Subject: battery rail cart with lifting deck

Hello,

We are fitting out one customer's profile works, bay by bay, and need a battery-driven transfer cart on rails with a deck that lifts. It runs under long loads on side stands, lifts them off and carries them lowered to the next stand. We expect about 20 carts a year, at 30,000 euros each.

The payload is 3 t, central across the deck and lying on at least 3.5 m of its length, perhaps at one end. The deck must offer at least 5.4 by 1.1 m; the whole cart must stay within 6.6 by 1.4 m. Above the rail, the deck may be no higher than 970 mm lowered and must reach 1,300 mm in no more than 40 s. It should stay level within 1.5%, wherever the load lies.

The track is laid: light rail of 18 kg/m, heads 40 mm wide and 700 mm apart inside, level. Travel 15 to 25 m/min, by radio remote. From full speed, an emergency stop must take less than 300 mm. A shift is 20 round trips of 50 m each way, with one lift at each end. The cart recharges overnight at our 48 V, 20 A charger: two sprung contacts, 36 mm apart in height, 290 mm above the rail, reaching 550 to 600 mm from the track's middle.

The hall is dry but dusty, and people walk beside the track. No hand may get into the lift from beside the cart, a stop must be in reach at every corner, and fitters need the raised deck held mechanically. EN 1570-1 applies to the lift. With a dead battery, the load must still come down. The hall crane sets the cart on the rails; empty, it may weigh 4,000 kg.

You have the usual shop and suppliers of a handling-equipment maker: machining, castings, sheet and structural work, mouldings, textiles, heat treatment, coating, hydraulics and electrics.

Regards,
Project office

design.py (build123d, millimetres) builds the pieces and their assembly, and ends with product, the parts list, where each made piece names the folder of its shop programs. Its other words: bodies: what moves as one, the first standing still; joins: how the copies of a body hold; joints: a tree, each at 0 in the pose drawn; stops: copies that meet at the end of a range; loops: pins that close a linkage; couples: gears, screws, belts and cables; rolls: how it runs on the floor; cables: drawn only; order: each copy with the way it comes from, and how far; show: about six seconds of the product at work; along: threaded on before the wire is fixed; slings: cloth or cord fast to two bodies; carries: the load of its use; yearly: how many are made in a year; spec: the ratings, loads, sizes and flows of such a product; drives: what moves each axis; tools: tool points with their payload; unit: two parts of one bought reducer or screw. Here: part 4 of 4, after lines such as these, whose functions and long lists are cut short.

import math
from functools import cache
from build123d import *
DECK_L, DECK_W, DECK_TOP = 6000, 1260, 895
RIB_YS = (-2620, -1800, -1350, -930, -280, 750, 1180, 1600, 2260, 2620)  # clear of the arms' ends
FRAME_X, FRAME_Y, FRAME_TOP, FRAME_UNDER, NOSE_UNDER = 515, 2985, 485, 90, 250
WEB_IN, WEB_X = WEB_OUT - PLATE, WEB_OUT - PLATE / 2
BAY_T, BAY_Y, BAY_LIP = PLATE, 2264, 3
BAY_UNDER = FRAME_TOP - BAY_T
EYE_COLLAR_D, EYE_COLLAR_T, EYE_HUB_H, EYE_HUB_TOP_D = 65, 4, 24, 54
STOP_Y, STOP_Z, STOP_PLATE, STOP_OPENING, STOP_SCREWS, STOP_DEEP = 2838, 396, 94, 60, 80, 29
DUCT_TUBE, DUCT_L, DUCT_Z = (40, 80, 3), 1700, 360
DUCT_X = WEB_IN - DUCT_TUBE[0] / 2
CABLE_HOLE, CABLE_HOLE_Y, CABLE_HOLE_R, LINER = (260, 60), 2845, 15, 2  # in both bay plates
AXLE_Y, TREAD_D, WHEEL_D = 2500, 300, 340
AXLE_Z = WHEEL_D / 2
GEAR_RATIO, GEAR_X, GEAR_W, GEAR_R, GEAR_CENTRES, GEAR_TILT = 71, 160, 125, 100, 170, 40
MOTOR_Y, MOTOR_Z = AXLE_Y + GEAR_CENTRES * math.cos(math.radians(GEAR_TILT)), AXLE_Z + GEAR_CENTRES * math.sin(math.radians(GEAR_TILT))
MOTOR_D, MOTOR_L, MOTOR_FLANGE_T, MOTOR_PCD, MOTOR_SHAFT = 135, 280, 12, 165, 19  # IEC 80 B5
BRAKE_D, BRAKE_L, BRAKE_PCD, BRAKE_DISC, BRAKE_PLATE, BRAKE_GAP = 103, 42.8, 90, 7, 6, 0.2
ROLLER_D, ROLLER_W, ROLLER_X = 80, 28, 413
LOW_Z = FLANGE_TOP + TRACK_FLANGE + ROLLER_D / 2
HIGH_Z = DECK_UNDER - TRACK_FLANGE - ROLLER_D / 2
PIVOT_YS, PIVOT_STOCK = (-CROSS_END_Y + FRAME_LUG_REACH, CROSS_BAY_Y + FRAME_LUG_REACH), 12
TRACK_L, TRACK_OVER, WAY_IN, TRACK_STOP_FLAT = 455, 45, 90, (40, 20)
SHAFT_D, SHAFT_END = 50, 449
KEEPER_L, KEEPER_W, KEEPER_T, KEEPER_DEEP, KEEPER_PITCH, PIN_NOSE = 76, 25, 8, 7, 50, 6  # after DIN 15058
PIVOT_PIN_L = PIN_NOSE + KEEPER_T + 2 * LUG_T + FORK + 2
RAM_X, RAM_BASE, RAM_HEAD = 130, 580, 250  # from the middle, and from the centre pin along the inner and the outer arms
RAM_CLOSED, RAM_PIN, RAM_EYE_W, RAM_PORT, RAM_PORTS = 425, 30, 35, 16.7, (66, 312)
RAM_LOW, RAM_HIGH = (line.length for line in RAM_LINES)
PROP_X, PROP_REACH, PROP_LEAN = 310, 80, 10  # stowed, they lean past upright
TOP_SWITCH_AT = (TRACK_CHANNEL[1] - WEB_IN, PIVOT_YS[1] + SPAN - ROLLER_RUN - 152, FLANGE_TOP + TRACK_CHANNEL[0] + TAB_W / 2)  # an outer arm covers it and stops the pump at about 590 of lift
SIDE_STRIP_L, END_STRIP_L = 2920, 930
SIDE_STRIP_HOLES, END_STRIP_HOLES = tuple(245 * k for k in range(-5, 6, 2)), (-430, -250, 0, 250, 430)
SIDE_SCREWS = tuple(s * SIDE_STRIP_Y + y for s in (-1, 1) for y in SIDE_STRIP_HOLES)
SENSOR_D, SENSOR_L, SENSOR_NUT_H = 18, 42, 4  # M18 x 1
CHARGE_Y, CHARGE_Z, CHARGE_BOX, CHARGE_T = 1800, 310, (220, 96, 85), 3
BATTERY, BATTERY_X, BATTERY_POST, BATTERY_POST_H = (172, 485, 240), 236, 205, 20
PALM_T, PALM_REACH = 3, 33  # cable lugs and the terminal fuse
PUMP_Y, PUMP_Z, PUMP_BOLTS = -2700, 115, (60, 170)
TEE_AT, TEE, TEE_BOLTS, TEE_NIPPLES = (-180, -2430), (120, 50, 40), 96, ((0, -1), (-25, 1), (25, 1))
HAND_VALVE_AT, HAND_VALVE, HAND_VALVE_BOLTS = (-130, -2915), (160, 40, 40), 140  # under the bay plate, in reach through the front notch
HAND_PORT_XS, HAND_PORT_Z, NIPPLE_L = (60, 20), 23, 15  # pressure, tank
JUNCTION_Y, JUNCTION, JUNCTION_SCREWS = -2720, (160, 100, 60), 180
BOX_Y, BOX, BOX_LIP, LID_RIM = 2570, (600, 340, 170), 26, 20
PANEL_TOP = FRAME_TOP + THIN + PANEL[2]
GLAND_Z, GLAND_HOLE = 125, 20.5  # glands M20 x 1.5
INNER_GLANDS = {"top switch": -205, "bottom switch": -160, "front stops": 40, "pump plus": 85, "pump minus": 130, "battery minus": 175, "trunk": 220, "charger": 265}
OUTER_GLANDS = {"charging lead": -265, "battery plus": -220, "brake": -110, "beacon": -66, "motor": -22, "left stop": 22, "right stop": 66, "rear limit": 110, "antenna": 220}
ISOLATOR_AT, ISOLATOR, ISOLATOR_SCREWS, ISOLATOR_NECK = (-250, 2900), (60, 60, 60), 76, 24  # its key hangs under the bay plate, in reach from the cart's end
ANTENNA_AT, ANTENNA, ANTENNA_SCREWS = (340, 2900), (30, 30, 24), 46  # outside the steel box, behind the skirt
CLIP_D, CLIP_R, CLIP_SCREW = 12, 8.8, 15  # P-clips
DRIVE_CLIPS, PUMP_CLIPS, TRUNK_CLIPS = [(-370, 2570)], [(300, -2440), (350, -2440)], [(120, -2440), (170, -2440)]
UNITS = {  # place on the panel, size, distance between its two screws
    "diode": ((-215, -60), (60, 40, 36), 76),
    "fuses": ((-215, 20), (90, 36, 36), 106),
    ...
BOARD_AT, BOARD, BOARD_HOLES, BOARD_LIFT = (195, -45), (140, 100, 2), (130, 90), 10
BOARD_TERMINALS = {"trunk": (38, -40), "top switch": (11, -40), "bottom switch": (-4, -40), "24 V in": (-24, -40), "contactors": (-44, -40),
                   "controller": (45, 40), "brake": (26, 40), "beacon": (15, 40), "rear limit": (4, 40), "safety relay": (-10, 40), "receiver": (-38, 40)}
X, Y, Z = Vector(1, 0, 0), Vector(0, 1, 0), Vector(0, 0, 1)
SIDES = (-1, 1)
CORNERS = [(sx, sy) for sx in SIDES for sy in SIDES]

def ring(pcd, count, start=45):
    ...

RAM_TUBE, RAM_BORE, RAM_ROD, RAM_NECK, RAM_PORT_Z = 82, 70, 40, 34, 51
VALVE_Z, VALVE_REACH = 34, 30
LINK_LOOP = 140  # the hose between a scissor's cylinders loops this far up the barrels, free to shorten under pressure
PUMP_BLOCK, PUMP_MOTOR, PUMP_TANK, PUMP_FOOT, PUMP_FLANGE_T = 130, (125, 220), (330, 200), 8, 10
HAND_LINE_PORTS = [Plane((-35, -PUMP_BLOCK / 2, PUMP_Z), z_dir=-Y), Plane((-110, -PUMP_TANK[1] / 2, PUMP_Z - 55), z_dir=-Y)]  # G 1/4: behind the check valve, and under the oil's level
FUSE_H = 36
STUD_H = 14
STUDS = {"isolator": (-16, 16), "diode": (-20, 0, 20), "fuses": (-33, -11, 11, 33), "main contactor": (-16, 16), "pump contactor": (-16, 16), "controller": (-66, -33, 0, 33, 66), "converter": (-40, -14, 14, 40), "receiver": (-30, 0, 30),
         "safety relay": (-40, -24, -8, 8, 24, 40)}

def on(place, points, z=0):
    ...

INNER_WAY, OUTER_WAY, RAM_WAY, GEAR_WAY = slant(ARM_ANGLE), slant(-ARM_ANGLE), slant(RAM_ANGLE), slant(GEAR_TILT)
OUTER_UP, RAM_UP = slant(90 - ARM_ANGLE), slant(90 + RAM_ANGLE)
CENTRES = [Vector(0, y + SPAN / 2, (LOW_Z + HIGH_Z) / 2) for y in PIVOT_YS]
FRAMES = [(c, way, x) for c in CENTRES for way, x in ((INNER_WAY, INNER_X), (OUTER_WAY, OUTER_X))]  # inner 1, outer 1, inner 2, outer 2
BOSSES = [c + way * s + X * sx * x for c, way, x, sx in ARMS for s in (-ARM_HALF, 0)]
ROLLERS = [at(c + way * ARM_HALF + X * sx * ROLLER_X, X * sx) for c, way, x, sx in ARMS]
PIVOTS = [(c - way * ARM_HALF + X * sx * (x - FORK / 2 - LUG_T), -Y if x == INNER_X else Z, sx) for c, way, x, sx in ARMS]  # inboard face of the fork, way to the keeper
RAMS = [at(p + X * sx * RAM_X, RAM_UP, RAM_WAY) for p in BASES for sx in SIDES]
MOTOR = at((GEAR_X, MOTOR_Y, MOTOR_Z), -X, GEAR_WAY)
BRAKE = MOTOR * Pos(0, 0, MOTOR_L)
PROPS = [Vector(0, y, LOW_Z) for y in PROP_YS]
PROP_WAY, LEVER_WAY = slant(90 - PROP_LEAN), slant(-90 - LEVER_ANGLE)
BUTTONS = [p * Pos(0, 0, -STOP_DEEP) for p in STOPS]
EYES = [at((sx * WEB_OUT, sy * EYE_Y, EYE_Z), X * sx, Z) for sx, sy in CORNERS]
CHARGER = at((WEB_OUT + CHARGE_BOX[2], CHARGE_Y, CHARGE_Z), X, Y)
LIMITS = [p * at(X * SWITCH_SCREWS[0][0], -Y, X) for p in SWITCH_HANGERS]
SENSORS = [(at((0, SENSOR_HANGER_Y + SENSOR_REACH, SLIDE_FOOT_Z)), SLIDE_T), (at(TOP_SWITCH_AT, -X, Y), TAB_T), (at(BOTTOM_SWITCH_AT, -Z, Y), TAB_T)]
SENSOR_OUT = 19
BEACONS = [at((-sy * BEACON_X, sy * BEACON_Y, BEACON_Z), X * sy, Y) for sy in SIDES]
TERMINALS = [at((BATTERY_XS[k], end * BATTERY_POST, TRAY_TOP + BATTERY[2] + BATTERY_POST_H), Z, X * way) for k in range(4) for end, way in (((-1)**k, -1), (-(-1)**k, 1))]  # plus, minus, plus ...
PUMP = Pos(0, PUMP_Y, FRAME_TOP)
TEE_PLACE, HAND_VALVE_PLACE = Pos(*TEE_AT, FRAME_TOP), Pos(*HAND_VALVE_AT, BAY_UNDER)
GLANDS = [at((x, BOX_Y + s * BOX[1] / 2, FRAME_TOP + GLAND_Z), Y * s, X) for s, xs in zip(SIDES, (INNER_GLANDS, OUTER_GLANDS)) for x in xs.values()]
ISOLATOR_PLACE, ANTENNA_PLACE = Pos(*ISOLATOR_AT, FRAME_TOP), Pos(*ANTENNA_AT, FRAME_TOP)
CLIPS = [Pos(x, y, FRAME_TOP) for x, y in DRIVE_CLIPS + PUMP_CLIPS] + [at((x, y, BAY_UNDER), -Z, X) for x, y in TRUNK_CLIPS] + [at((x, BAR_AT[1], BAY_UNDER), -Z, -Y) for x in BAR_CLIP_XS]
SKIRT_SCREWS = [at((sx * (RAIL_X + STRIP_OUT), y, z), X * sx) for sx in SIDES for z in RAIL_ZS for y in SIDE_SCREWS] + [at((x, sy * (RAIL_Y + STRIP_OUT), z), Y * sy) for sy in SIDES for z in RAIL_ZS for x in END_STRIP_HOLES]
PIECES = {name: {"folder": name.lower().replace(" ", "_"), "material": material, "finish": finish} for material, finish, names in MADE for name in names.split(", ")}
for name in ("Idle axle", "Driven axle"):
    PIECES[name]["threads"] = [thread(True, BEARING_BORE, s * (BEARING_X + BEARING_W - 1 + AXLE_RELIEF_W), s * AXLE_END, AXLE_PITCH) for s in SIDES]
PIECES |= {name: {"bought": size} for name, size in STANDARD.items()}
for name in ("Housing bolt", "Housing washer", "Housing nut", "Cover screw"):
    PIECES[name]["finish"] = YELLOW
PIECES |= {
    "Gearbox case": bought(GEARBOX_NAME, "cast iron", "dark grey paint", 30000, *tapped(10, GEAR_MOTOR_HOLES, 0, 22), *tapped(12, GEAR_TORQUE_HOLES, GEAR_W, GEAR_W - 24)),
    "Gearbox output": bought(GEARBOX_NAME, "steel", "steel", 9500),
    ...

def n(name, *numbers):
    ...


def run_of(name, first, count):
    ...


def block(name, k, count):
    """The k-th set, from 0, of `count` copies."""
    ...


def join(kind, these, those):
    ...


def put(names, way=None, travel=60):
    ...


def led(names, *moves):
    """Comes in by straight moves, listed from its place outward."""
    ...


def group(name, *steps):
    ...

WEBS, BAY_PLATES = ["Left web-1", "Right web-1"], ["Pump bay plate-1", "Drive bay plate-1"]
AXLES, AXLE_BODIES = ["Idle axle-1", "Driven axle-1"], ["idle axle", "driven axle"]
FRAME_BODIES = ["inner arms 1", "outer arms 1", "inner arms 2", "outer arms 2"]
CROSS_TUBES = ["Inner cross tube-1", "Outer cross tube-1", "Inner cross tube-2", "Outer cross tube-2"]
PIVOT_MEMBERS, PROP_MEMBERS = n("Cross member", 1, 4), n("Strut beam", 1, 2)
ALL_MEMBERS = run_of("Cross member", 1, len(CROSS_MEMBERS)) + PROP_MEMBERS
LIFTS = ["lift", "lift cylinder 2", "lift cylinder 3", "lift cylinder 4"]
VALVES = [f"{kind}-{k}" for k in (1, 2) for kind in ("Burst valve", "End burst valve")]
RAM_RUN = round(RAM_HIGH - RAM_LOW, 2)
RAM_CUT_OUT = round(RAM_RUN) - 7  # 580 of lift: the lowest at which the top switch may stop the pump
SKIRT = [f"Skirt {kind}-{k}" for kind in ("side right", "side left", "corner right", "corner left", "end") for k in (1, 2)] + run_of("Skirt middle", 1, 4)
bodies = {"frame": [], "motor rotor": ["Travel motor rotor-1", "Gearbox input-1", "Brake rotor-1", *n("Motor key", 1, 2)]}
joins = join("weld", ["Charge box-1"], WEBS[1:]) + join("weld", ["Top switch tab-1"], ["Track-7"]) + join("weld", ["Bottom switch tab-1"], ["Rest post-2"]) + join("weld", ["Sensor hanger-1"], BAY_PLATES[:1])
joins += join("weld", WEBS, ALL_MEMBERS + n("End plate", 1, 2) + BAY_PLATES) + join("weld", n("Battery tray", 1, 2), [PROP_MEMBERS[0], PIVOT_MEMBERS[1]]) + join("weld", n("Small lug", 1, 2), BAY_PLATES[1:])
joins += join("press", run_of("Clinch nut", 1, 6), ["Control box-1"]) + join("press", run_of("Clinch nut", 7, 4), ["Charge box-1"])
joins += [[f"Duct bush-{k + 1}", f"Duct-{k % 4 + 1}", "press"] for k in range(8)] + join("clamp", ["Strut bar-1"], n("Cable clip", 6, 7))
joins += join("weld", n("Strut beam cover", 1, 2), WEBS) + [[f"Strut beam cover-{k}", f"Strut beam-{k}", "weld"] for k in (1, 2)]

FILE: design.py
joins += join("weld", ["Front sheet-1"], [*WEBS, BAY_PLATES[0], PIVOT_MEMBERS[0]]) + join("weld", ["Rear sheet-1"], [*WEBS, BAY_PLATES[1], PROP_MEMBERS[1]]) + [["Sheet trim-1", "Front sheet-1", "glue"]]
joints, loops, stops = [], [], []

# Chassis and deck: MAG fillet welds throughout
for i, sx in enumerate(SIDES):
    joins += join("weld", [WEBS[i]], [f"Bottom flange-{i + 1}", f"Top band-{i + 1}", f"Side rail-{2 * i + 1}", *block("Corner flange", i, 2), *block("Short rib", i, 4), *block("Long rib", i, 2), *block("Level rib", i, 2),
                                      *n("Track", i + 3, i + 7), *n("Duct", i + 1, i + 3), f"Middle rest-{i + 1}", *n("Closing plate", 1, 2)])
    joins += join("weld", [f"Bottom flange-{i + 1}"], block("Gusset", i, 2) + block("Corner flange", i, 2) + block("Long rib", i, 2) + n("Track", i + 3, i + 7))
    joins += join("weld", [BAY_PLATES[i]], [f"End plate-{i + 1}", f"End rail-{2 * i + 1}", f"Beacon hanger-{i + 1}", f"Switch hanger-{i + 1}", *n("Rest post", i + 1, i + 3)])
    joins += join("weld", [PIVOT_MEMBERS[i]], [f"Closing plate-{i + 1}", *block("Frame lug", i, 4)]) + join("weld", [f"Battery tray-{i + 1}"], block("Weld nut", i, 2))
    joins += [[f"Edge trim-{i + 1}", BAY_PLATES[i], "glue"], [f"Strap foam-{i + 1}", f"Battery strap-{i + 1}", "glue"]]
    joins += join("weld", [f"Deck beam-{i + 1}"], [f"Side rail-{2 * i + 2}", *n("Track", i + 1, i + 5), *n("Pivot beam", 1, 2), *n("Deck end tube", 1, 2), *run_of("Deck rib", 1, len(RIB_YS))])
    joins += join("weld", [f"Deck side tube-{i + 1}"], n("Deck end tube", 1, 2)) + join("weld", [f"End rail-{2 * i + 2}"], n("Side rail", 2, 4)) + join("weld", [f"Pivot beam-{i + 1}", "Deck plate-1"], block("Deck lug", i, 4))
    joins += join("sew", [f"Skirt end-{i + 1}"], [f"Skirt corner right-{i + 1}", f"Skirt corner left-{i + 1}"]) + join("sew", [f"Skirt side right-{i + 1}"], [f"Skirt middle-{2 * i + 2}", f"Skirt corner left-{2 - i}"])
    joins += join("sew", [f"Skirt side left-{i + 1}"], [f"Skirt middle-{2 * i + 1}", f"Skirt corner right-{i + 1}"]) + [[*block("Skirt middle", i, 2), "sew"]]
DECK_FRAME = [f"{name}-{k}" for name in ("Deck side tube", "Deck end tube", "Deck beam", "Pivot beam") for k in (1, 2)] + run_of("Deck rib", 1, len(RIB_YS))
joins += join("weld", ["Deck plate-1"], DECK_FRAME) + [["Deck mat-1", "Deck plate-1", "glue"]]
bodies["deck"] = ["Deck plate-1", "Deck mat-1", *DECK_FRAME, *run_of("Deck lug", 1, 8), *n("Track", 1, 2, 5, 6), *n("Side rail", 2, 4), *n("End rail", 2, 4), *n("Side strip", 2, 4, 6, 8), *n("End strip", 2, 4),
                  *[f"Skirt screw-{k + 1}" for k, p in enumerate(SKIRT_SCREWS) if p.position.Z > HIGH_Z],
                  *[name for k in (2, 3, 6, 7) for name in (f"Pivot pin-{k + 1}", f"Keeper-{k + 1}", f"Grease nipple-{k + 1}", *block("Keeper bolt", k, 2), *block("Shim", k, 2))]]
for k, (sx, sy) in enumerate(CORNERS, 1):
    joins += join("weld", [f"Corner flange-{k}"], [f"Gusset-{k}", f"Level rib-{k}", f"End plate-{1 + (sy > 0)}", *block("Short rib", k - 1, 2)])
    joins += [[f"Rest pad-{k}", f"Rest post-{k}", "weld"], [f"Stop cup-{k}", f"Stop plate-{k}", "weld"], [f"Track stop-{k}", f"Track-{(3, 4, 7, 8)[k - 1]}", "weld"]]
    joins += join("press", [AXLES[sy > 0]], [f"Wheel-{k}", f"Bearing inner ring-{k}"]) + [[f"Shaft seal-{k}", f"Bearing housing-{k}", "press"]]

# Travel
for i, sy in enumerate(SIDES):
    bodies[AXLE_BODIES[i]] = [AXLES[i], *[name for kind in ("Wheel", "Bearing inner ring", "Bearing nut") for name in n(kind, i + 1, i + 3)], *run_of("Axle key", 2 * i + 1, 2 + i), *["Gearbox output-1"] * i]
    joints.append({"name": AXLE_BODIES[i], "type": "hinge", "on": "frame", "moves": AXLE_BODIES[i], "at": [0, sy * AXLE_Y, AXLE_Z], "axis": [1, 0, 0]})
joints.append({"name": "motor rotor", "type": "hinge", "on": "frame", "moves": "motor rotor", "at": [0, MOTOR_Y, MOTOR_Z], "axis": [1, 0, 0]})


def hinge(name, on_body, moves, point, **more):
    return {"name": name, "type": "hinge", "on": on_body, "moves": moves, "at": list(point), "axis": [1, 0, 0], **more}


# Lift
# The pivots are plain hinges whose swing the cylinders set: 22 degrees at the arms' ends, 44 at the centre pins.
# The centre pins float in their bushes; each is listed with one of the two bodies that it joins
for f, body in enumerate(FRAME_BODIES):
    arms, lugs = block("Scissor arm", f, 2), block("Cylinder lug", f, 4)
    bodies[body] = [*arms, *lugs, CROSS_TUBES[f], f"Roller shaft-{f + 1}", *block("Boss", f, 4), *block("Bush", f, 8), *block("Cylinder pin", f, 2), *block("Pin circlip", f, 2), *block("Roller circlip", f, 2),
                    *block("Pin screw", f, 2), *block("Arm cap", f, 4)]
    joins += join("weld", arms, [CROSS_TUBES[f], f"Roller shaft-{f + 1}"]) + join("weld", lugs, [CROSS_TUBES[f]])
for b in range(len(BOSSES)):
    joins += join("weld", [f"Boss-{b + 1}", f"Arm cap-{b + 1}"], [f"Scissor arm-{b // 2 + 1}"]) + join("press", block("Bush", b, 2), [f"Boss-{b + 1}"])
for s, centre in enumerate(CENTRES):
    inner, outer = FRAME_BODIES[2 * s:2 * s + 2]
    bodies[outer] += [*block("Centre pin", s, 2), *block("Keeper disc", s, 2), *block("Disc screw", s, 4), *run_of("Grease nipple", 9 + 2 * s, 2), *run_of("Grease nipple", 13 + 2 * s, 2), *block("Cross tube cap", s, 2), *run_of("Shim", 17 + 2 * s, 2), *run_of("Shim", 21 + 2 * s, 2)]
    collars = block("Cross tube collar", s, 2)
    bodies[outer] += collars
    joins += join("weld", block("Cross tube cap", s, 2) + collars, [f"Outer cross tube-{s + 1}"]) + [[collar, arm, "weld"] for collar, arm in zip(collars, block("Scissor arm", 2 * s + 1, 2))]
    joints += [hinge(f"lower pivot {s + 1}", "frame", inner, (0, PIVOT_YS[s], LOW_Z)), hinge(f"centre pivot {s + 1}", inner, outer, centre)]
    strut, shaft, lever, socket = f"strut {s + 1}", f"Strut shaft-{s + 1}", f"Strut lever-{s + 1}", f"Strut socket-{s + 1}"
    bodies[strut] = [*block("Safety strut", s, 2), shaft, lever, socket]
    joins += join("weld", [shaft], [*block("Safety strut", s, 2), lever]) + [[socket, lever, "weld"]]
    joints.append(hinge(strut, "frame", strut, PROPS[s], range=[0, 90 + PROP_LEAN], after={"lift": RAM_CUT_OUT}, holds_by="hand"))
    stops += [{"joint": strut, "at": 0, "between": [socket, "Bottom flange-2"]}, {"joint": strut, "at": 90 + PROP_LEAN, "between": [f"Safety strut-{2 * s + 1}", f"Roller shaft-{2 * s + 2}"]}]
joints.append(hinge("upper pivot 1", "outer arms 1", "deck", (0, PIVOT_YS[0], HIGH_Z)))
loops.append({"between": ["deck", "outer arms 2"], "at": [0, PIVOT_YS[1], HIGH_Z], "axis": [1, 0, 0]})
for k, place in enumerate(ROLLERS):
    roller = f"roller {k + 1}"
    bodies[roller] = [f"Roller-{k + 1}", f"Roller bush-{k + 1}"]
    joins.append([*bodies[roller], "press"])
    middle = list((place * Pos(0, 0, ROLLER_W / 2)).position)
    joints.append(hinge(roller, FRAME_BODIES[k // 2], roller, middle))
    loops.append({"type": "slot", "between": ["frame" if k // 2 % 2 else "deck", roller], "at": middle, "axis": [1, 0, 0], "along": [0, 1, 0]})
for k, place in enumerate(RAMS):
    barrel, rod, head = f"barrel {k + 1}", f"rod {k + 1}", list((place * Pos(RAM_LOW, 0, 0)).position)
    eyes = n("Eye bush", k + k // 2 * 2 + 1, k + k // 2 * 2 + 3)
    bodies[barrel], bodies[rod] = [f"Cylinder barrel-{k + 1}", VALVES[k], f"Breather-{k + 1}", eyes[0]], [f"Cylinder rod-{k + 1}", eyes[1]]
    joins += [[eyes[0], f"Cylinder barrel-{k + 1}", "press"], [eyes[1], f"Cylinder rod-{k + 1}", "press"]]
    joints += [hinge(f"cylinder foot {k + 1}", FRAME_BODIES[k // 2 * 2], barrel, place.position), {"name": LIFTS[k], "type": "slide", "on": barrel, "moves": rod, "at": head, "axis": list(RAM_WAY), "range": [0, RAM_RUN]}]
    loops.append({"between": [FRAME_BODIES[k // 2 * 2 + 1], rod], "at": head, "axis": [1, 0, 0]})
stops += [{"joint": "lift", "at": 0, "between": ["Deck beam-1", "Rest pad-1"]}, {"joint": "lift", "at": RAM_RUN, "between": ["Roller-3", "Track stop-1"]}]

# Lifting eyes
for k, place in enumerate(EYES, 1):
    bodies[f"eye ring {k}"] = [f"Eye ring-{k}"]
    joints.append(hinge(f"eye swivel {k}", "frame", f"eye ring {k}", (place * Pos(0, 0, EYE_HUB_H / 2)).position))


# ---------------------------------------------------------------- order of assembly


def girder(i, sx):
    out = X * sx
    return group(f"girder {i + 1}", put([WEBS[i]]), put([f"Bottom flange-{i + 1}"], -Z), put(block("Corner flange", i, 2), out, 120), put(block("Long rib", i, 2), out), put([f"Top band-{i + 1}"], out),
                 put(block("Short rib", i, 4), out), put(block("Level rib", i, 2), out), put(block("Gusset", i, 2), -Z), put(n("Track", i + 3, i + 7), -out), put(n("Track stop", i + 1, i + 3), -out),
                 put(n("Duct", i + 1, i + 3), -out), *[group("charge box", put(["Charge box-1"]), put(run_of("Clinch nut", 7, 4), -out, 20)), put(["@charge box"], out)] if i else [put(["Top switch tab-1"], -out)])


def wheelset(i):
    steps = [put([AXLES[i]]), put(run_of("Axle key", 2 * i + 1, 2 + i), Z)]
    if i:
        steps += [put(["Gearbox case-1", "Gearbox output-1", "Gearbox input-1"], X, 360), put(["Torque arm-1"], X), put(n("Torque arm bolt", 1, 2), X)]
    for k, out in ((i + 1, -X), (i + 3, X)):
        steps += [put([f"Wheel-{k}"], out, 200), group(f"housing {k}", put([f"Bearing housing-{k}"]), put([f"Shaft seal-{k}"], out, 80), put([f"Grease nipple-{16 + k}"], Y * SIDES[i] - Z)), put([f"@housing {k}"], out, 100),
                  put([f"Bearing inner ring-{k}", f"Bearing outer ring-{k}"], out), put([f"Bearing nut-{k}"], out), put([f"Bearing cover-{k}"], out), put(block("Cover screw", k - 1, 4), out)]
    if i:
        steps += [group("motor", put(["Travel motor stator-1", "Travel motor rotor-1"]), put(n("Motor key", 1, 2), Z), put(["Brake rotor-1", "Brake plate-1", "Brake body-1"], -X), put(run_of("Brake screw", 1, 3), -X, 70)),
                  put(["@motor"], -X), *[led([f"Motor bolt-{k}"], X * -40, (p.position - MOTOR.position) * 1.3) for k, p in enumerate(on(MOTOR, ring(MOTOR_PCD, 4)), 1)]]
    steps = [group(AXLE_BODIES[i], *steps), put([f"@{AXLE_BODIES[i]}"], -Z, 420)]
    for j, way in enumerate((-Z, Y * SIDES[i])):
        bolts = [2 * k + j - 1 for k in (i + 1, i + 3)]
        steps += [put(n("Housing washer", *bolts), way, 20), put(n("Housing bolt", *bolts), way, 70)]
        for bolt, out in zip(bolts, (-Z, -Z) if j else (-X, X)):
            steps += [led([f"Housing washer-{bolt + 8}"], way * -30, out * 120), led([f"Housing nut-{bolt}"], way * -27, out * 120)]
    return steps


def arm_frame(f):
    way = FRAMES[f][1]
    steps = [put([CROSS_TUBES[f]]), put(block("Cylinder lug", f, 4), -OUTER_UP if f % 2 else way), *[put([f"Cross tube collar-{f + k}", f"Cross tube cap-{f + k}"], X * sx, 100) for k, sx in enumerate(SIDES) if f % 2]]
    for a, out in ((2 * f, -X), (2 * f + 1, X)):
        steps += [group(f"arm {a + 1}", put([f"Scissor arm-{a + 1}"]), put(block("Boss", a, 2), out, 80), put([f"Arm cap-{2 * a + 1}"], -way), put([f"Arm cap-{2 * a + 2}"], way)), put([f"@arm {a + 1}"], out, 80)]
    bushes = block("Bush", f, 8)
    return group(FRAME_BODIES[f], *steps, put([f"Roller shaft-{f + 1}"], X, 2 * SHAFT_END), put(bushes[::2], -X, 40), put(bushes[1::2], X, 40))


def pivot_pin(k):
    _, way, sx = PIVOTS[k]
    aside = [Z * -180, X * sx * 500] if way == Z else []  # under the deck, from the side
    reach = [X * -sx * 40, *aside]
    return [led(block("Shim", k, 2), *(aside or [Z * 90])), put([f"Pivot pin-{k + 1}"], X * -sx, PIVOT_PIN_L + 5),
            led([f"Keeper-{k + 1}"], way * (KEEPER_DEEP + 2), *reach), led(block("Keeper bolt", k, 2) + [f"Grease nipple-{k + 1}"], *reach)]


def scissor(s):
    inner, outer = FRAME_BODIES[2 * s:2 * s + 2]
    steps = [put([f"@{outer}"]), put([f"@{inner}"], INNER_WAY, 1200)]
    for k, out in ((2 * s + 1, -X), (2 * s + 2, X)):
        ends = (k + 2 * s, k + 2 * s + 2)
        steps += [put([f"Shim-{16 + k}"], Z, 120), put([f"Centre pin-{k}"], out, 180), put([f"Shim-{20 + k}"], -out), put([f"Keeper disc-{k}"], -out), put(block("Disc screw", k - 1, 2) + [f"Grease nipple-{12 + k}"], -out), put([f"Grease nipple-{8 + k}"], out),
                  group(f"cylinder {k}", put([f"Cylinder barrel-{k}", f"Cylinder rod-{k}"]), put(n("Eye bush", *ends), out, 40)), put([f"@cylinder {k}"], -RAM_UP, 300),
                  led(n("Cylinder pin", *ends), out * -80, RAM_UP * -700), led(n("Pin screw", *ends), out * -25, RAM_UP * -700), put(n("Pin circlip", *ends), out, 20), put([VALVES[k - 1], f"Breather-{k}"], RAM_UP, 30)]
        for r in ends:
            steps += [group(f"roller {r}", put([f"Roller-{r}"]), put([f"Roller bush-{r}"], out)), put([f"@roller {r}"], out), put([f"Roller circlip-{r}"], out, 20)]
    return [arm_frame(2 * s), arm_frame(2 * s + 1), group(f"scissor {s + 1}", *steps), led([f"@scissor {s + 1}"], Y * WAY_IN, Z * 750), *pivot_pin(4 * s), *pivot_pin(4 * s + 1)]


def struts(s):
    steps = [put([f"Strut shaft-{s + 1}"])]
    for k, out in ((2 * s + 1, -X), (2 * s + 2, X)):
        steps += [put([f"Safety strut-{k}"], out, 120), put([f"Strut bearing-{k}"], out, 100)]
    steps += [put([f"Strut lever-{s + 1}"], X), put([f"Strut socket-{s + 1}"], X)]
    return [group(f"struts {s + 1}", *steps), led([f"@struts {s + 1}"], Vector(0, -35, -40), PROP_WAY * -600), led(block("Strut bolt", s, 4), Y * 90, Z * -400)]


def fittings():
    steps = [put(["Sensor slide-1"], -Z, 240), put(n("Washer M8", 1, 2), -Y, 20), put(n("Slide screw", 1, 2), -Y, 30), led(n("Nut M8", 1, 2), Y * 20, X * 50, Z * -300)]
    for k, (way, nut_way) in enumerate(((-Z, (Z * 30, X * 60, Z * -120)), (X, (X * -19, Z * 50, X * 150, Z * 400)), (Z, (Z * -19, X * 100, Z * 100)))):
        steps += [group(f"switch {k + 1}", put([f"Proximity switch-{k + 1}"]), put([f"Switch nut-{2 * k + 2}"], way, 30)), put([f"@switch {k + 1}"], way, 40), led([f"Switch nut-{2 * k + 1}"], *nut_way)]
    for k, sy in enumerate(SIDES, 1):
        steps += [put([f"Beacon {part}-{k}" for part in ("base", "lens", "sounder")], -Z, 150), put(run_of("Screw M5", 5 + 2 * k, 2), X * -sy, 20),
                  put([f"Limit switch-{k}", f"Limit switch lever-{k}"], X * sy), put(block("Switch screw", k - 1, 2), X * sy)]
    for k, (sx, sy) in enumerate(CORNERS, 1):
        out = X * sx
        steps += [group(f"stop {k}", put([f"Stop plate-{k}"]), put([f"Stop cup-{k}"], -out), put([f"Stop button body-{k}", f"Stop button head-{k}"], out), put([f"Stop button nut-{k}"], -out), put([f"Stop button contacts-{k}"], -out)),
                  put([f"@stop {k}"], out, 100), put(block("Plate screw", k - 1, 4), out), put([f"Eye bolt-{k}", f"Eye ring-{k}"], out), put([f"Eye nut-{k}"], -out)]
    steps += [put(run_of("Duct bush", 1, 4), -Y, 30), put(run_of("Duct bush", 5, 4), Y, 30), put(n("Edge trim", 1, 2), Z), put(["Sheet trim-1"], Y), put(run_of("Cable clip", 1, 3), Z), put(run_of("Clip screw", 1, 3), Z),
              put(run_of("Cable clip", 4, 4), -Z), put(run_of("Clip screw", 4, 4), -Z), led(["Strut bar-1"], X * 115, Z * -25, X * -60, Z * -500)]
    return steps + [put([f"Cable gland-{len(GLANDS) + 1}"], X, 100), put(["Charging pad-1", *n("Charging strip", 1, 2)], X), put(run_of("Screw M5", 3, 4) + run_of("Strip screw", 1, 4), X), put(["Junction box-1"], -Z, 200), put(n("Screw M5", 1, 2), -Z)]


def batteries():
    return [put(n("Battery", 1, 3), Z, 300), put(n("Battery", 2, 4), Z, 300), put(["Main fuse-1", *run_of("Cable lug", 1, 7)], Z), put(run_of("Terminal bolt", 1, 8), Z),
            *[step for k in (1, 2) for step in (group(f"strap {k}", put([f"Battery strap-{k}"]), put([f"Strap foam-{k}"], -Z, 260)), put([f"@strap {k}"], Z, 300))], put(run_of("Screw M8", 5, 4), Z)]


def power():
    inner, outer = len(INNER_GLANDS), len(OUTER_GLANDS)
    return [group("power unit", put(["Pump manifold-1"]), put(["Pump motor-1"], X), put(["Oil tank-1"], -X), put(run_of("Pump screw", 1, 8), X, 30)), put(["@power unit"], Z, 300),
            put(run_of("Pump bolt", 1, 4), Z), put(["Tee block-1"], Z), put(n("Block screw", 1, 2), Z), put(["Hand valve-1"], -Z, 250), put(n("Block screw", 3, 4), -Z),
            group("panel", put(["Mounting panel-1"]), put(["Charging diode-1", "Fuse block-1", *n("Contactor", 1, 2), "Motor controller-1", "Converter-1", "Radio receiver-1", "Safety relay-1"], Z), put(run_of("Panel screw", 1, 2 * len(UNITS)), Z),
                  put(run_of("Standoff", 1, 4), Z), put(["Relay board-1"], Z), put(run_of("Board screw", 1, 4), Z)),
            group("box", put(["Control box-1"]), put(run_of("Clinch nut", 1, 6), -Z, 20), put(["@panel"], Z, 200), put(run_of("Cable gland", 1, inner), -Y), put(run_of("Cable gland", inner + 1, outer), Y),
                  put(run_of("Gland nut", 1, inner), Y, 20), put(run_of("Gland nut", inner + 1, outer), -Y, 20)),
            put(["@box"], Z, 320), put(run_of("Screw M8", 1, 4), Z), put(["Box lid-1"], Z), put(run_of("Plate screw", 17, 6), Z),
            put(["Isolator-1", "Antenna-1"], Z), put(run_of("Bay screw", 1, 4), Z), put(["Isolator key-1"], -Z)]


def skirt():
    # The panels are sewn into a ring on the bench, which is pulled over the deck; they are listed one by one
    steps = []
    for k, (sx, sy) in enumerate(CORNERS):
        panel = f"Skirt side {'left' if sx == sy else 'right'}-{k // 2 + 1}"
        middle = f"Skirt middle-{k // 2 * 2 + 1 + (sx != sy)}"
        steps += [group(f"skirt side {k + 1}", put([panel]), put([middle], Y * -sy), put(block("Side strip", k, 2), Y * -sy, SIDE_STRIP_L + 20)), put([f"@skirt side {k + 1}"], X * sx, 200)]
    for k, sy in enumerate(SIDES, 1):
        steps += [group(f"skirt end {k}", put([f"Skirt end-{k}"]), put([f"Skirt corner right-{k}"], X * sy), put([f"Skirt corner left-{k}"], X * -sy), put(block("End strip", k - 1, 2), X, END_STRIP_L + 80)), put([f"@skirt end {k}"], Y * sy, 100)]
    side, end = 2 * len(SIDE_SCREWS), 2 * len(END_STRIP_HOLES)
    return steps + [put(run_of("Skirt screw", first + 1, count), way, 14) for first, count, way in ((0, side, -X), (side, side, X), (2 * side, end, -Y), (2 * side + end, end, Y))]


order = [
    girder(0, -1), girder(1, 1), put(["@girder 1"]), put(ALL_MEMBERS, X, 100), put(n("Closing plate", 1, 2), -Y), put(n("Strut beam cover", 1, 2), Y), put(["@girder 2"], X, 120), put(["End plate-1"], -Y), put(["End plate-2"], Y),
    put(run_of("Frame lug", 1, 8), Y), *[step for k in (1, 2) for step in (group(f"tray {k}", put([f"Battery tray-{k}"]), put(block("Weld nut", k - 1, 2), -Z)), put([f"@tray {k}"], Z, 280))], put(["Front sheet-1", "Rear sheet-1"], Z, 260), put(BAY_PLATES, Z),
    put([*n("Switch hanger", 1, 2), "Sensor hanger-1", *n("Beacon hanger", 1, 2), *n("Small lug", 1, 2)], -Z, 250), put(n("Side rail", 1, 3), Z), put(n("End rail", 1, 3), Z), put(run_of("Rest post", 1, 4), Z), put(run_of("Rest pad", 1, 4), Z),
    put(n("Middle rest", 1, 2), Z, 120), put(["Bottom switch tab-1"], -Y),
    *fittings(), *wheelset(0), *scissor(0), *scissor(1), *batteries(), *struts(0), *struts(1), *wheelset(1),
    led(["Hinge bolt-1"], X * -80, Y * 200, Z * -500), led(["Hinge nut-1"], X * 35, Y * 200, Z * -500), *power(),
    group("deck", put(["Deck plate-1"]), put(n("Deck beam", 1, 2), -Z), put(n("Pivot beam", 1, 2) + run_of("Deck rib", 1, len(RIB_YS)), -Z, 120), put(n("Deck end tube", 1, 2), -Z, 120), put(n("Deck side tube", 1, 2), -Z, 120),
          put(run_of("Deck lug", 1, 8), -Z, 120), put(n("Track", 1, 2, 5, 6), -Z), put(n("Side rail", 2, 4), -Z), put(n("End rail", 2, 4), -Z), put(["Deck mat-1"], Z)),
    led(["@deck"], Y * -WAY_IN, Z * 300), *[step for k in (2, 3, 6, 7) for step in pivot_pin(k)], *skirt(),
]


# ---------------------------------------------------------------- cables and hoses


def cable(d, finish, *corners, first="frame", last="frame"):
    """A cable along straight legs whose corners are bent to four diameters. Its start lies on the body `first`, its end and last corner on `last`."""
    points = [Vector(p) for p in corners]
    legs = [b - a for a, b in zip(points, points[1:])]
    through = [[first, list(points[0]), list(legs[0].normalized())]]
    for k, (corner, enter, leave) in enumerate(zip(points[1:], legs, legs[1:])):
        room = min(enter.length * (0.49 if k else 0.97), leave.length * (0.49 if k < len(legs) - 2 else 0.97))
        cut = min(max(4 * d * math.tan(math.radians(enter.get_angle(leave)) / 2), d), room)
        body = last if k == len(legs) - 2 else first
        through += [[body, list(corner - enter.normalized() * cut), list(enter.normalized())], [body, list(corner + leave.normalized() * cut), list(leave.normalized())]]
    through.append([last, list(points[-1]), list(legs[-1].normalized())])
    return {"d": d, "finish": finish, "through": through}


def stud(name, k):
    (x, y), size, _ = UNITS[name]
    return Vector(x + STUDS[name][k], BOX_Y + y, PANEL_TOP + size[2] + STUD_H)


def coil(name):
    (x, y), size, _ = UNITS[name]
    return Vector(x, BOX_Y + y - size[1] / 2 + 8, PANEL_TOP + size[2])


def terminal(name):
    """A terminal block of the relay board."""
    x, y = BOARD_TERMINALS[name]
    return Vector(BOARD_AT[0] + x, BOX_Y + BOARD_AT[1] + y + math.copysign(5, y), PANEL_TOP + BOARD_LIFT + BOARD[2])


def jumper(d, finish, a, b, top=GLAND_Z - 25):
    z = max(FRAME_TOP + top, a.Z + 4 * d, b.Z + 4 * d)
    return cable(d, finish, a, (a.X, a.Y, z), (b.X, b.Y, z), b)


def from_box(name, end):
    """From a terminal up and out through a gland; from one close to its gland at a slant, in a single wide bend."""
    gland = GLANDS[[*INNER_GLANDS, *OUTER_GLANDS].index(name)]
    over, inside = Vector(end.X, end.Y, gland.position.Z + 12), (gland * Pos(0, 0, -48)).position
    rise = [over] if (over - inside).length > NEAR_GLAND else []
    return [end, *rise, inside, (gland * Pos(0, 0, 100 if name in OUTER_GLANDS else BEHIND_STRUTS)).position]


def past_strut(name, end):
    """From a terminal out through an inner gland, along the box behind the stowed strut, and over the bay plate's edge."""
    x = INNER_GLANDS[name]
    rank = sum(other / x > 1 for other in INNER_GLANDS.values())
    side, z = math.copysign(1, x), FRAME_TOP + GLAND_Z - 0.29 * (400 - abs(x))
    return [*from_box(name, end), (side * 400, BOX_Y - BOX[1] / 2 - BEHIND_STRUTS, z), (side * 430, BAY_Y - 90 + 13 * rank, z)]


def barrel_end(k):
    """Where a cable leaves the lug on the k-th battery terminal."""
    return (TERMINALS[k] * Pos(PALM_REACH, 0, 5.5)).position


def through_clip(k, way):
    return [(CLIPS[k] * Pos(0, 0, CLIP_R)).position + Y * way * s * 90 for s in SIDES]


def from_isolator(k, top=GLAND_Z):
    return [(ISOLATOR_PLACE * Pos(STUDS["isolator"][k], 0, z)).position for z in (ISOLATOR[2] + STUD_H, top)]


def lane(sx, across, up, *ys):
    return [(sx * DUCT_X + across, y, DUCT_Z + up) for y in ys]


def junction(k):
    return [(24 * k - 60, JUNCTION_Y - JUNCTION[1] / 2, BAY_UNDER - 35), (24 * k - 60, -DROP_Y, BAY_UNDER - 35)]


def drop(name, z):
    """From a gland down through the bay plate."""
    return (OUTER_GLANDS[name], DROP_Y, z)


def tee(k, sx):
    return (RAMS[k] * Pos(RAM_PORTS[0], -sx * VALVE_REACH, RAM_PORT_Z + VALVE_Z)).position


def link_hose(k):
    """From the k-th cylinder's tee to the next one's elbow, which points up its barrel."""
    middle, elbow = tee(k, 1) + X * (RAM_X - VALVE_REACH), tee(k + 1, 0)
    return cable(14, BLACK, tee(k, 1), middle, middle + RAM_WAY * LINK_LOOP, elbow + RAM_WAY * LINK_LOOP, elbow + RAM_WAY * VALVE_REACH, first=f"barrel {k + 1}", last=f"barrel {k + 2}")


def to_beacon(k):
    back = BEACONS[k] * Pos(0, 0, -60)
    return [back.position + Y * -SIDES[k] * 80 + Z * 40, back.position, BEACONS[k].position]


def to_button(k):
    return [(BUTTONS[k] * Pos(0, 0, z)).position for z in (-160, -47)]


def from_sensor(k):
    return [(SENSORS[k][0] * Pos(0, 0, SENSOR_L - SENSOR_OUT + z)).position for z in (0, 22)]


RED, BLACK, GREY = "red rubber", "black rubber", "grey rubber"
BEHIND_STRUTS, NEAR_GLAND = 75, 70
DROP_Y, REAR_Y, FRONT_Y = BOX_Y + BOX[1] / 2 + 100, BAY_Y - 120, 50 - BAY_Y
TEE_PORTS = [(TEE_PLACE * Pos(x, way * (TEE[1] / 2 + 25), TEE[2] / 2)).position for x, way in TEE_NIPPLES]
HAND_LINES = [((HAND_VALVE_PLACE * Pos(x, HAND_VALVE[1] / 2 + NIPPLE_L, -HAND_PORT_Z)).position, (PUMP * port.offset(NIPPLE_L).location).position) for x, port in zip(HAND_PORT_XS, HAND_LINE_PORTS)]
PUMP_OUT, PUMP_STUDS = Vector(0, PUMP_Y + PUMP_BLOCK / 2 + 25, FRAME_TOP + PUMP_Z), [Vector(x, PUMP_Y, FRAME_TOP + PUMP_Z + PUMP_MOTOR[0] / 2 + 22) for x in (190, 230)]
MOTOR_PLUG, BRAKE_PLUG = (MOTOR * Pos(MOTOR_D / 2 + 30, 0, 160)).position, (BRAKE * Pos(BRAKE_D / 2, 0, 30)).position
LIMIT_PLUGS, HOSE_X = [(p * Pos(0, 88, 14)).position for p in LIMITS], -RAM_X - VALVE_REACH - 58

FUSE_STUD = (TERMINALS[0] * Pos(PALM_REACH, 0, FUSE_H)).position

# Rails
#   48 V: four 12 V blocks in series -> 125 A fuse on the plus terminal -> isolator -> main contactor (25 mm2); the chassis carries no current
#     travel motor, 28 A, limited to 50 A: motor controller, 2 x 6 mm2;  pump motor, 62 A: pump contactor, 2 x 25 mm2
#     charging contacts, 20 A: 2 x 4 mm2 -> blocking diode, which leaves the bare contacts dead -> 32 A fuse -> the isolator's battery side,
#       so that the cart charges with the key out and is dead then; a wire from the contacts to the controller's inhibit input blocks travel on the charger
#   24 V, 6 A: isolator's load side -> 5 A fuse -> converter -> relay board, with its own 6.3 A fuse -> radio receiver and safety relay
#     stop: two loops, each through one contact of the four buttons and of the receiver's stop -> safety relay, which feeds the main contactor and every output;
#       it closes again only on the remote's start button, and if the main contactor's mirror contact shows that this has opened
#     raise: receiver -> raise relay, which the top switch and a released brake break -> pump contactor;  lower: receiver -> lower relay -> valve, 0.8 A
#     enable: travel relay, while the bottom switch sees the deck -> controller
#     forward, back: receiver -> the limit switch at the leading end, so that the cart can leave a limit -> controller, which ramps at 0.4 m/s2
#     brake, 1.05 A, and both beacons: controller's brake output, which drops when the motor stands; only the safety relay drops it at speed (568 N m at the axle, 0.15 m)
#     speed: receiver -> controller;  station switch -> controller's creep input
#     a 7-core trunk reaches the junction box for the front limit switch, station switch, valve and beacon; the front stop buttons have a 4-core cable of their own
# Oil, 160 bar: power unit -> tee block -> one compact DN6 hose to each scissor -> its first cylinder's burst valve -> the second's
#   All four cylinders share one pressure, wherever the load stands. The deck, pinned to both scissors and with its rollers captive, keeps them in step.
#   Without power: two DN4 hoses join that line and the tank to the hand valve, which lowers the deck or takes a hand pump to raise it for service.
cables = [
    *[cable(10, BLACK, barrel_end(k), barrel_end(k + 1)) for k in (1, 3, 5)],
    cable(12, RED, FUSE_STUD, FUSE_STUD + Z * 50, (-DUCT_X, BATTERY_POST, FUSE_STUD.Z + 50), *lane(-1, 0, 20, BATTERY_POST, REAR_Y), (DRIVE_CLIPS[0][0], BAY_Y - 50, 540), *through_clip(0, 1), *from_isolator(0, GLAND_Z + 20)[::-1]),
    cable(12, RED, *from_box("battery plus", stud("main contactor", 0)), from_isolator(1)[0]),
    cable(8, RED, *from_box("charging lead", stud("fuses", 3)), *from_isolator(0)[::-1]),
    cable(12, BLACK, *past_strut("battery minus", stud("controller", 1)), *lane(1, -8, 24, REAR_Y, BATTERY_POST), (DUCT_X - 8, BATTERY_POST, barrel_end(7).Z), barrel_end(7)),
    *[cable(12, finish, *past_strut(gland, start), *lane(1, 16 * k - 8, -25, REAR_Y, FRONT_Y), (PUMP_CLIPS[k][0] + 20, FRONT_Y - 15, 540), *through_clip(k + 1, -1), PUMP_STUDS[k] + Vector(0, 90, 50), PUMP_STUDS[k])
      for k, (finish, gland, start) in enumerate(((RED, "pump plus", stud("pump contactor", 1)), (BLACK, "pump minus", stud("controller", 1))))],
    cable(11, GREY, *past_strut("trunk", terminal("trunk")), *lane(1, 8, 0, REAR_Y, FRONT_Y), *through_clip(3, -1), (0, -2590, 440), (0, JUNCTION_Y + JUNCTION[1] / 2, 440)),
    cable(11, GREY, *past_strut("front stops", stud("safety relay", 5)), *lane(1, -8, 0, REAR_Y, FRONT_Y), *through_clip(4, -1), (40, -2590, 440), (40, JUNCTION_Y + JUNCTION[1] / 2, 440)),
    cable(9, BLACK, *past_strut("charger", stud("diode", 1)), (430, REAR_Y + 30, CHARGE_Z), (430, CHARGE_Y, CHARGE_Z), CHARGER.position),
    cable(7, GREY, *from_sensor(1), from_sensor(1)[1] + Vector(0, 100, 24), (-WEB_IN + 8, REAR_Y, TOP_SWITCH_AT[2] + 24), *past_strut("top switch", terminal("top switch"))[::-1]),
    cable(7, GREY, from_sensor(2)[0], from_sensor(2)[0] - Z * 60, *from_box("bottom switch", terminal("bottom switch"))[::-1]),
    cable(7, BLACK, *from_box("antenna", stud("receiver", 2)), (ANTENNA_AT[0], DROP_Y - 20, FRAME_TOP + 15), (ANTENNA_AT[0], ANTENNA_AT[1] - ANTENNA[1] / 2, FRAME_TOP + 15)),
    cable(12, BLACK, *from_box("motor", stud("controller", 3)), MOTOR_PLUG + GEAR_WAY * 150, MOTOR_PLUG),
    cable(7, BLACK, *from_box("brake", terminal("brake")), drop("brake", 430), BRAKE_PLUG + GEAR_WAY * 80, BRAKE_PLUG),
    cable(7, GREY, *from_box("beacon", terminal("beacon")), drop("beacon", 370), *to_beacon(1)),
    *[cable(7, GREY, *from_box(name, stud("safety relay", k)), drop(name, STOP_Z + rise), *to_button(button)) for name, k, rise, button in (("left stop", 2, 20, 1), ("right stop", 3, 0, 3))],
    cable(7, GREY, *from_box("rear limit", terminal("rear limit")), drop("rear limit", 340), LIMIT_PLUGS[1] + Vector(0, -70, 130), LIMIT_PLUGS[1] + Z * 70, LIMIT_PLUGS[1]),
    cable(6, GREY, *junction(0), *to_button(0)),
    cable(6, GREY, *junction(1), (-150, -2820, 330), LIMIT_PLUGS[0] + Vector(0, 70, 130), LIMIT_PLUGS[0] + Z * 70, LIMIT_PLUGS[0]),

    cable(5, BLACK, *junction(2), from_sensor(0)[1] + Z * 60, from_sensor(0)[0]),
    cable(6, BLACK, *junction(3), (12, -DROP_Y, 690), (0, PUMP_Y - 39, 690)),
    cable(6, GREY, *junction(4), *to_beacon(0)),
    cable(6, GREY, *junction(5), *to_button(2)),
    jumper(8, RED, stud("main contactor", 1), stud("controller", 0)),
    jumper(8, RED, stud("main contactor", 1), stud("pump contactor", 0)),
    jumper(8, RED, stud("main contactor", 0), stud("fuses", 0)),
    jumper(3, RED, stud("fuses", 1), stud("converter", 0)),
    jumper(3, BLACK, stud("controller", 1), stud("converter", 1)),
    jumper(5, RED, stud("fuses", 2), stud("diode", 0)),
    jumper(5, BLACK, stud("controller", 1), stud("diode", 2)),
    jumper(3, RED, stud("diode", 1), stud("controller", 2)),
    jumper(3, GREY, coil("main contactor"), stud("safety relay", 0)),
    jumper(5, GREY, stud("safety relay", 1), terminal("safety relay")),
    jumper(5, GREY, stud("receiver", 1), stud("safety relay", 4)),
    jumper(5, GREY, stud("converter", 3), terminal("24 V in")),
    jumper(6, GREY, stud("receiver", 0), terminal("receiver")),
    jumper(6, GREY, stud("controller", 4), terminal("controller")),
    *[jumper(4, GREY, coil(name), terminal("contactors")) for name in ("main contactor", "pump contactor")],
    *[cable(10, BLACK, low, low + Y * 35, (high.X, -CABLE_HOLE_Y - 5, high.Z), high) for low, high in HAND_LINES],
    cable(14, BLACK, PUMP_OUT, PUMP_OUT + Y * 65, TEE_PORTS[0] - Y * 65, TEE_PORTS[0]),
    cable(14, BLACK, TEE_PORTS[2], (TEE_PORTS[2].X, FRONT_Y, TEE_PORTS[2].Z), (HOSE_X, FRONT_Y, 330), (HOSE_X, tee(0, -1).Y, tee(0, -1).Z), tee(0, -1), last="barrel 1"),
    cable(14, BLACK, TEE_PORTS[1], TEE_PORTS[1] + Y * 80, (-DUCT_X, FRONT_Y - 10, 520), *lane(-1, 0, -22, FRONT_Y - 10, 300), (HOSE_X, 300, 330), (HOSE_X, tee(2, -1).Y, tee(2, -1).Z), tee(2, -1), last="barrel 3"),
    *[link_hose(k) for k in (0, 2)],
]

PAYLOAD = 3000
RAM_AREA = math.pi * RAM_BORE**2 / 4
product = {
    "name": "Battery rail transfer cart with lifting deck, 3 t",
    "yearly": 20,
    "pieces": PIECES,
    "bodies": bodies,
    "joins": joins,
    "joints": joints,
    "stops": stops,
    "loops": loops,
    "couples": [{"follows": "motor rotor", "drive": "driven axle", "ratio": -GEAR_RATIO, "between": ["Gearbox input-1", "Gearbox output-1"], "unit": True}],
    "slings": [[panel, "frame", "deck"] for panel in SKIRT],
    "rolls": {"along": [0, -1, 0], "wheels": [["idle axle", "Wheel-1"], ["driven axle", "Wheel-2"]], "driven_by": "driven axle"},
    # Travel: 7 N m x 71 x 0.9 at 21 rpm. Lift: 160 bar on each piston, 6 l/min among four; 3 t takes 103 bar to start, 120 with friction and valves, and 140 at the 125% test.
    # The rated 3 t lies on at least half the deck's length (170 MPa in the arms); the last half metre takes 1.5 t.
    "drives": [{"joint": "driven axle", "by": ["Travel motor stator-1", "Travel motor rotor-1"], "rated": 445, "peak": 800, "speed": 127, "brake": True},
               *[{"joint": name, "by": [f"Cylinder barrel-{k}", f"Cylinder rod-{k}"], "rated": round(16 * RAM_AREA), "peak": round(16 * RAM_AREA), "speed": 6.5, "brake": True} for k, name in enumerate(LIFTS, 1)]],
    "tools": [{"on": "Deck mat-1", "at": [0, 0, DECK_TOP], "payload_kg": PAYLOAD}],
    "carries": [{"on": ["Deck mat-1"], "newtons": round(9.81 * PAYLOAD)}],
    "cables": cables,
    "order": order,
    "show": [{"move": {"driven axle": 270}, "seconds": 1.5}, {"move": {"lift": RAM_RUN}, "seconds": 2}, {"move": {"lift": 0}, "seconds": 1.5}, {"move": {"driven axle": 0}, "seconds": 1.5}],
    "spec": {"size": [DECK_W, DECK_L, DECK_TOP], "grams": 3600000, "volts": 48, "watts": 3300},
}
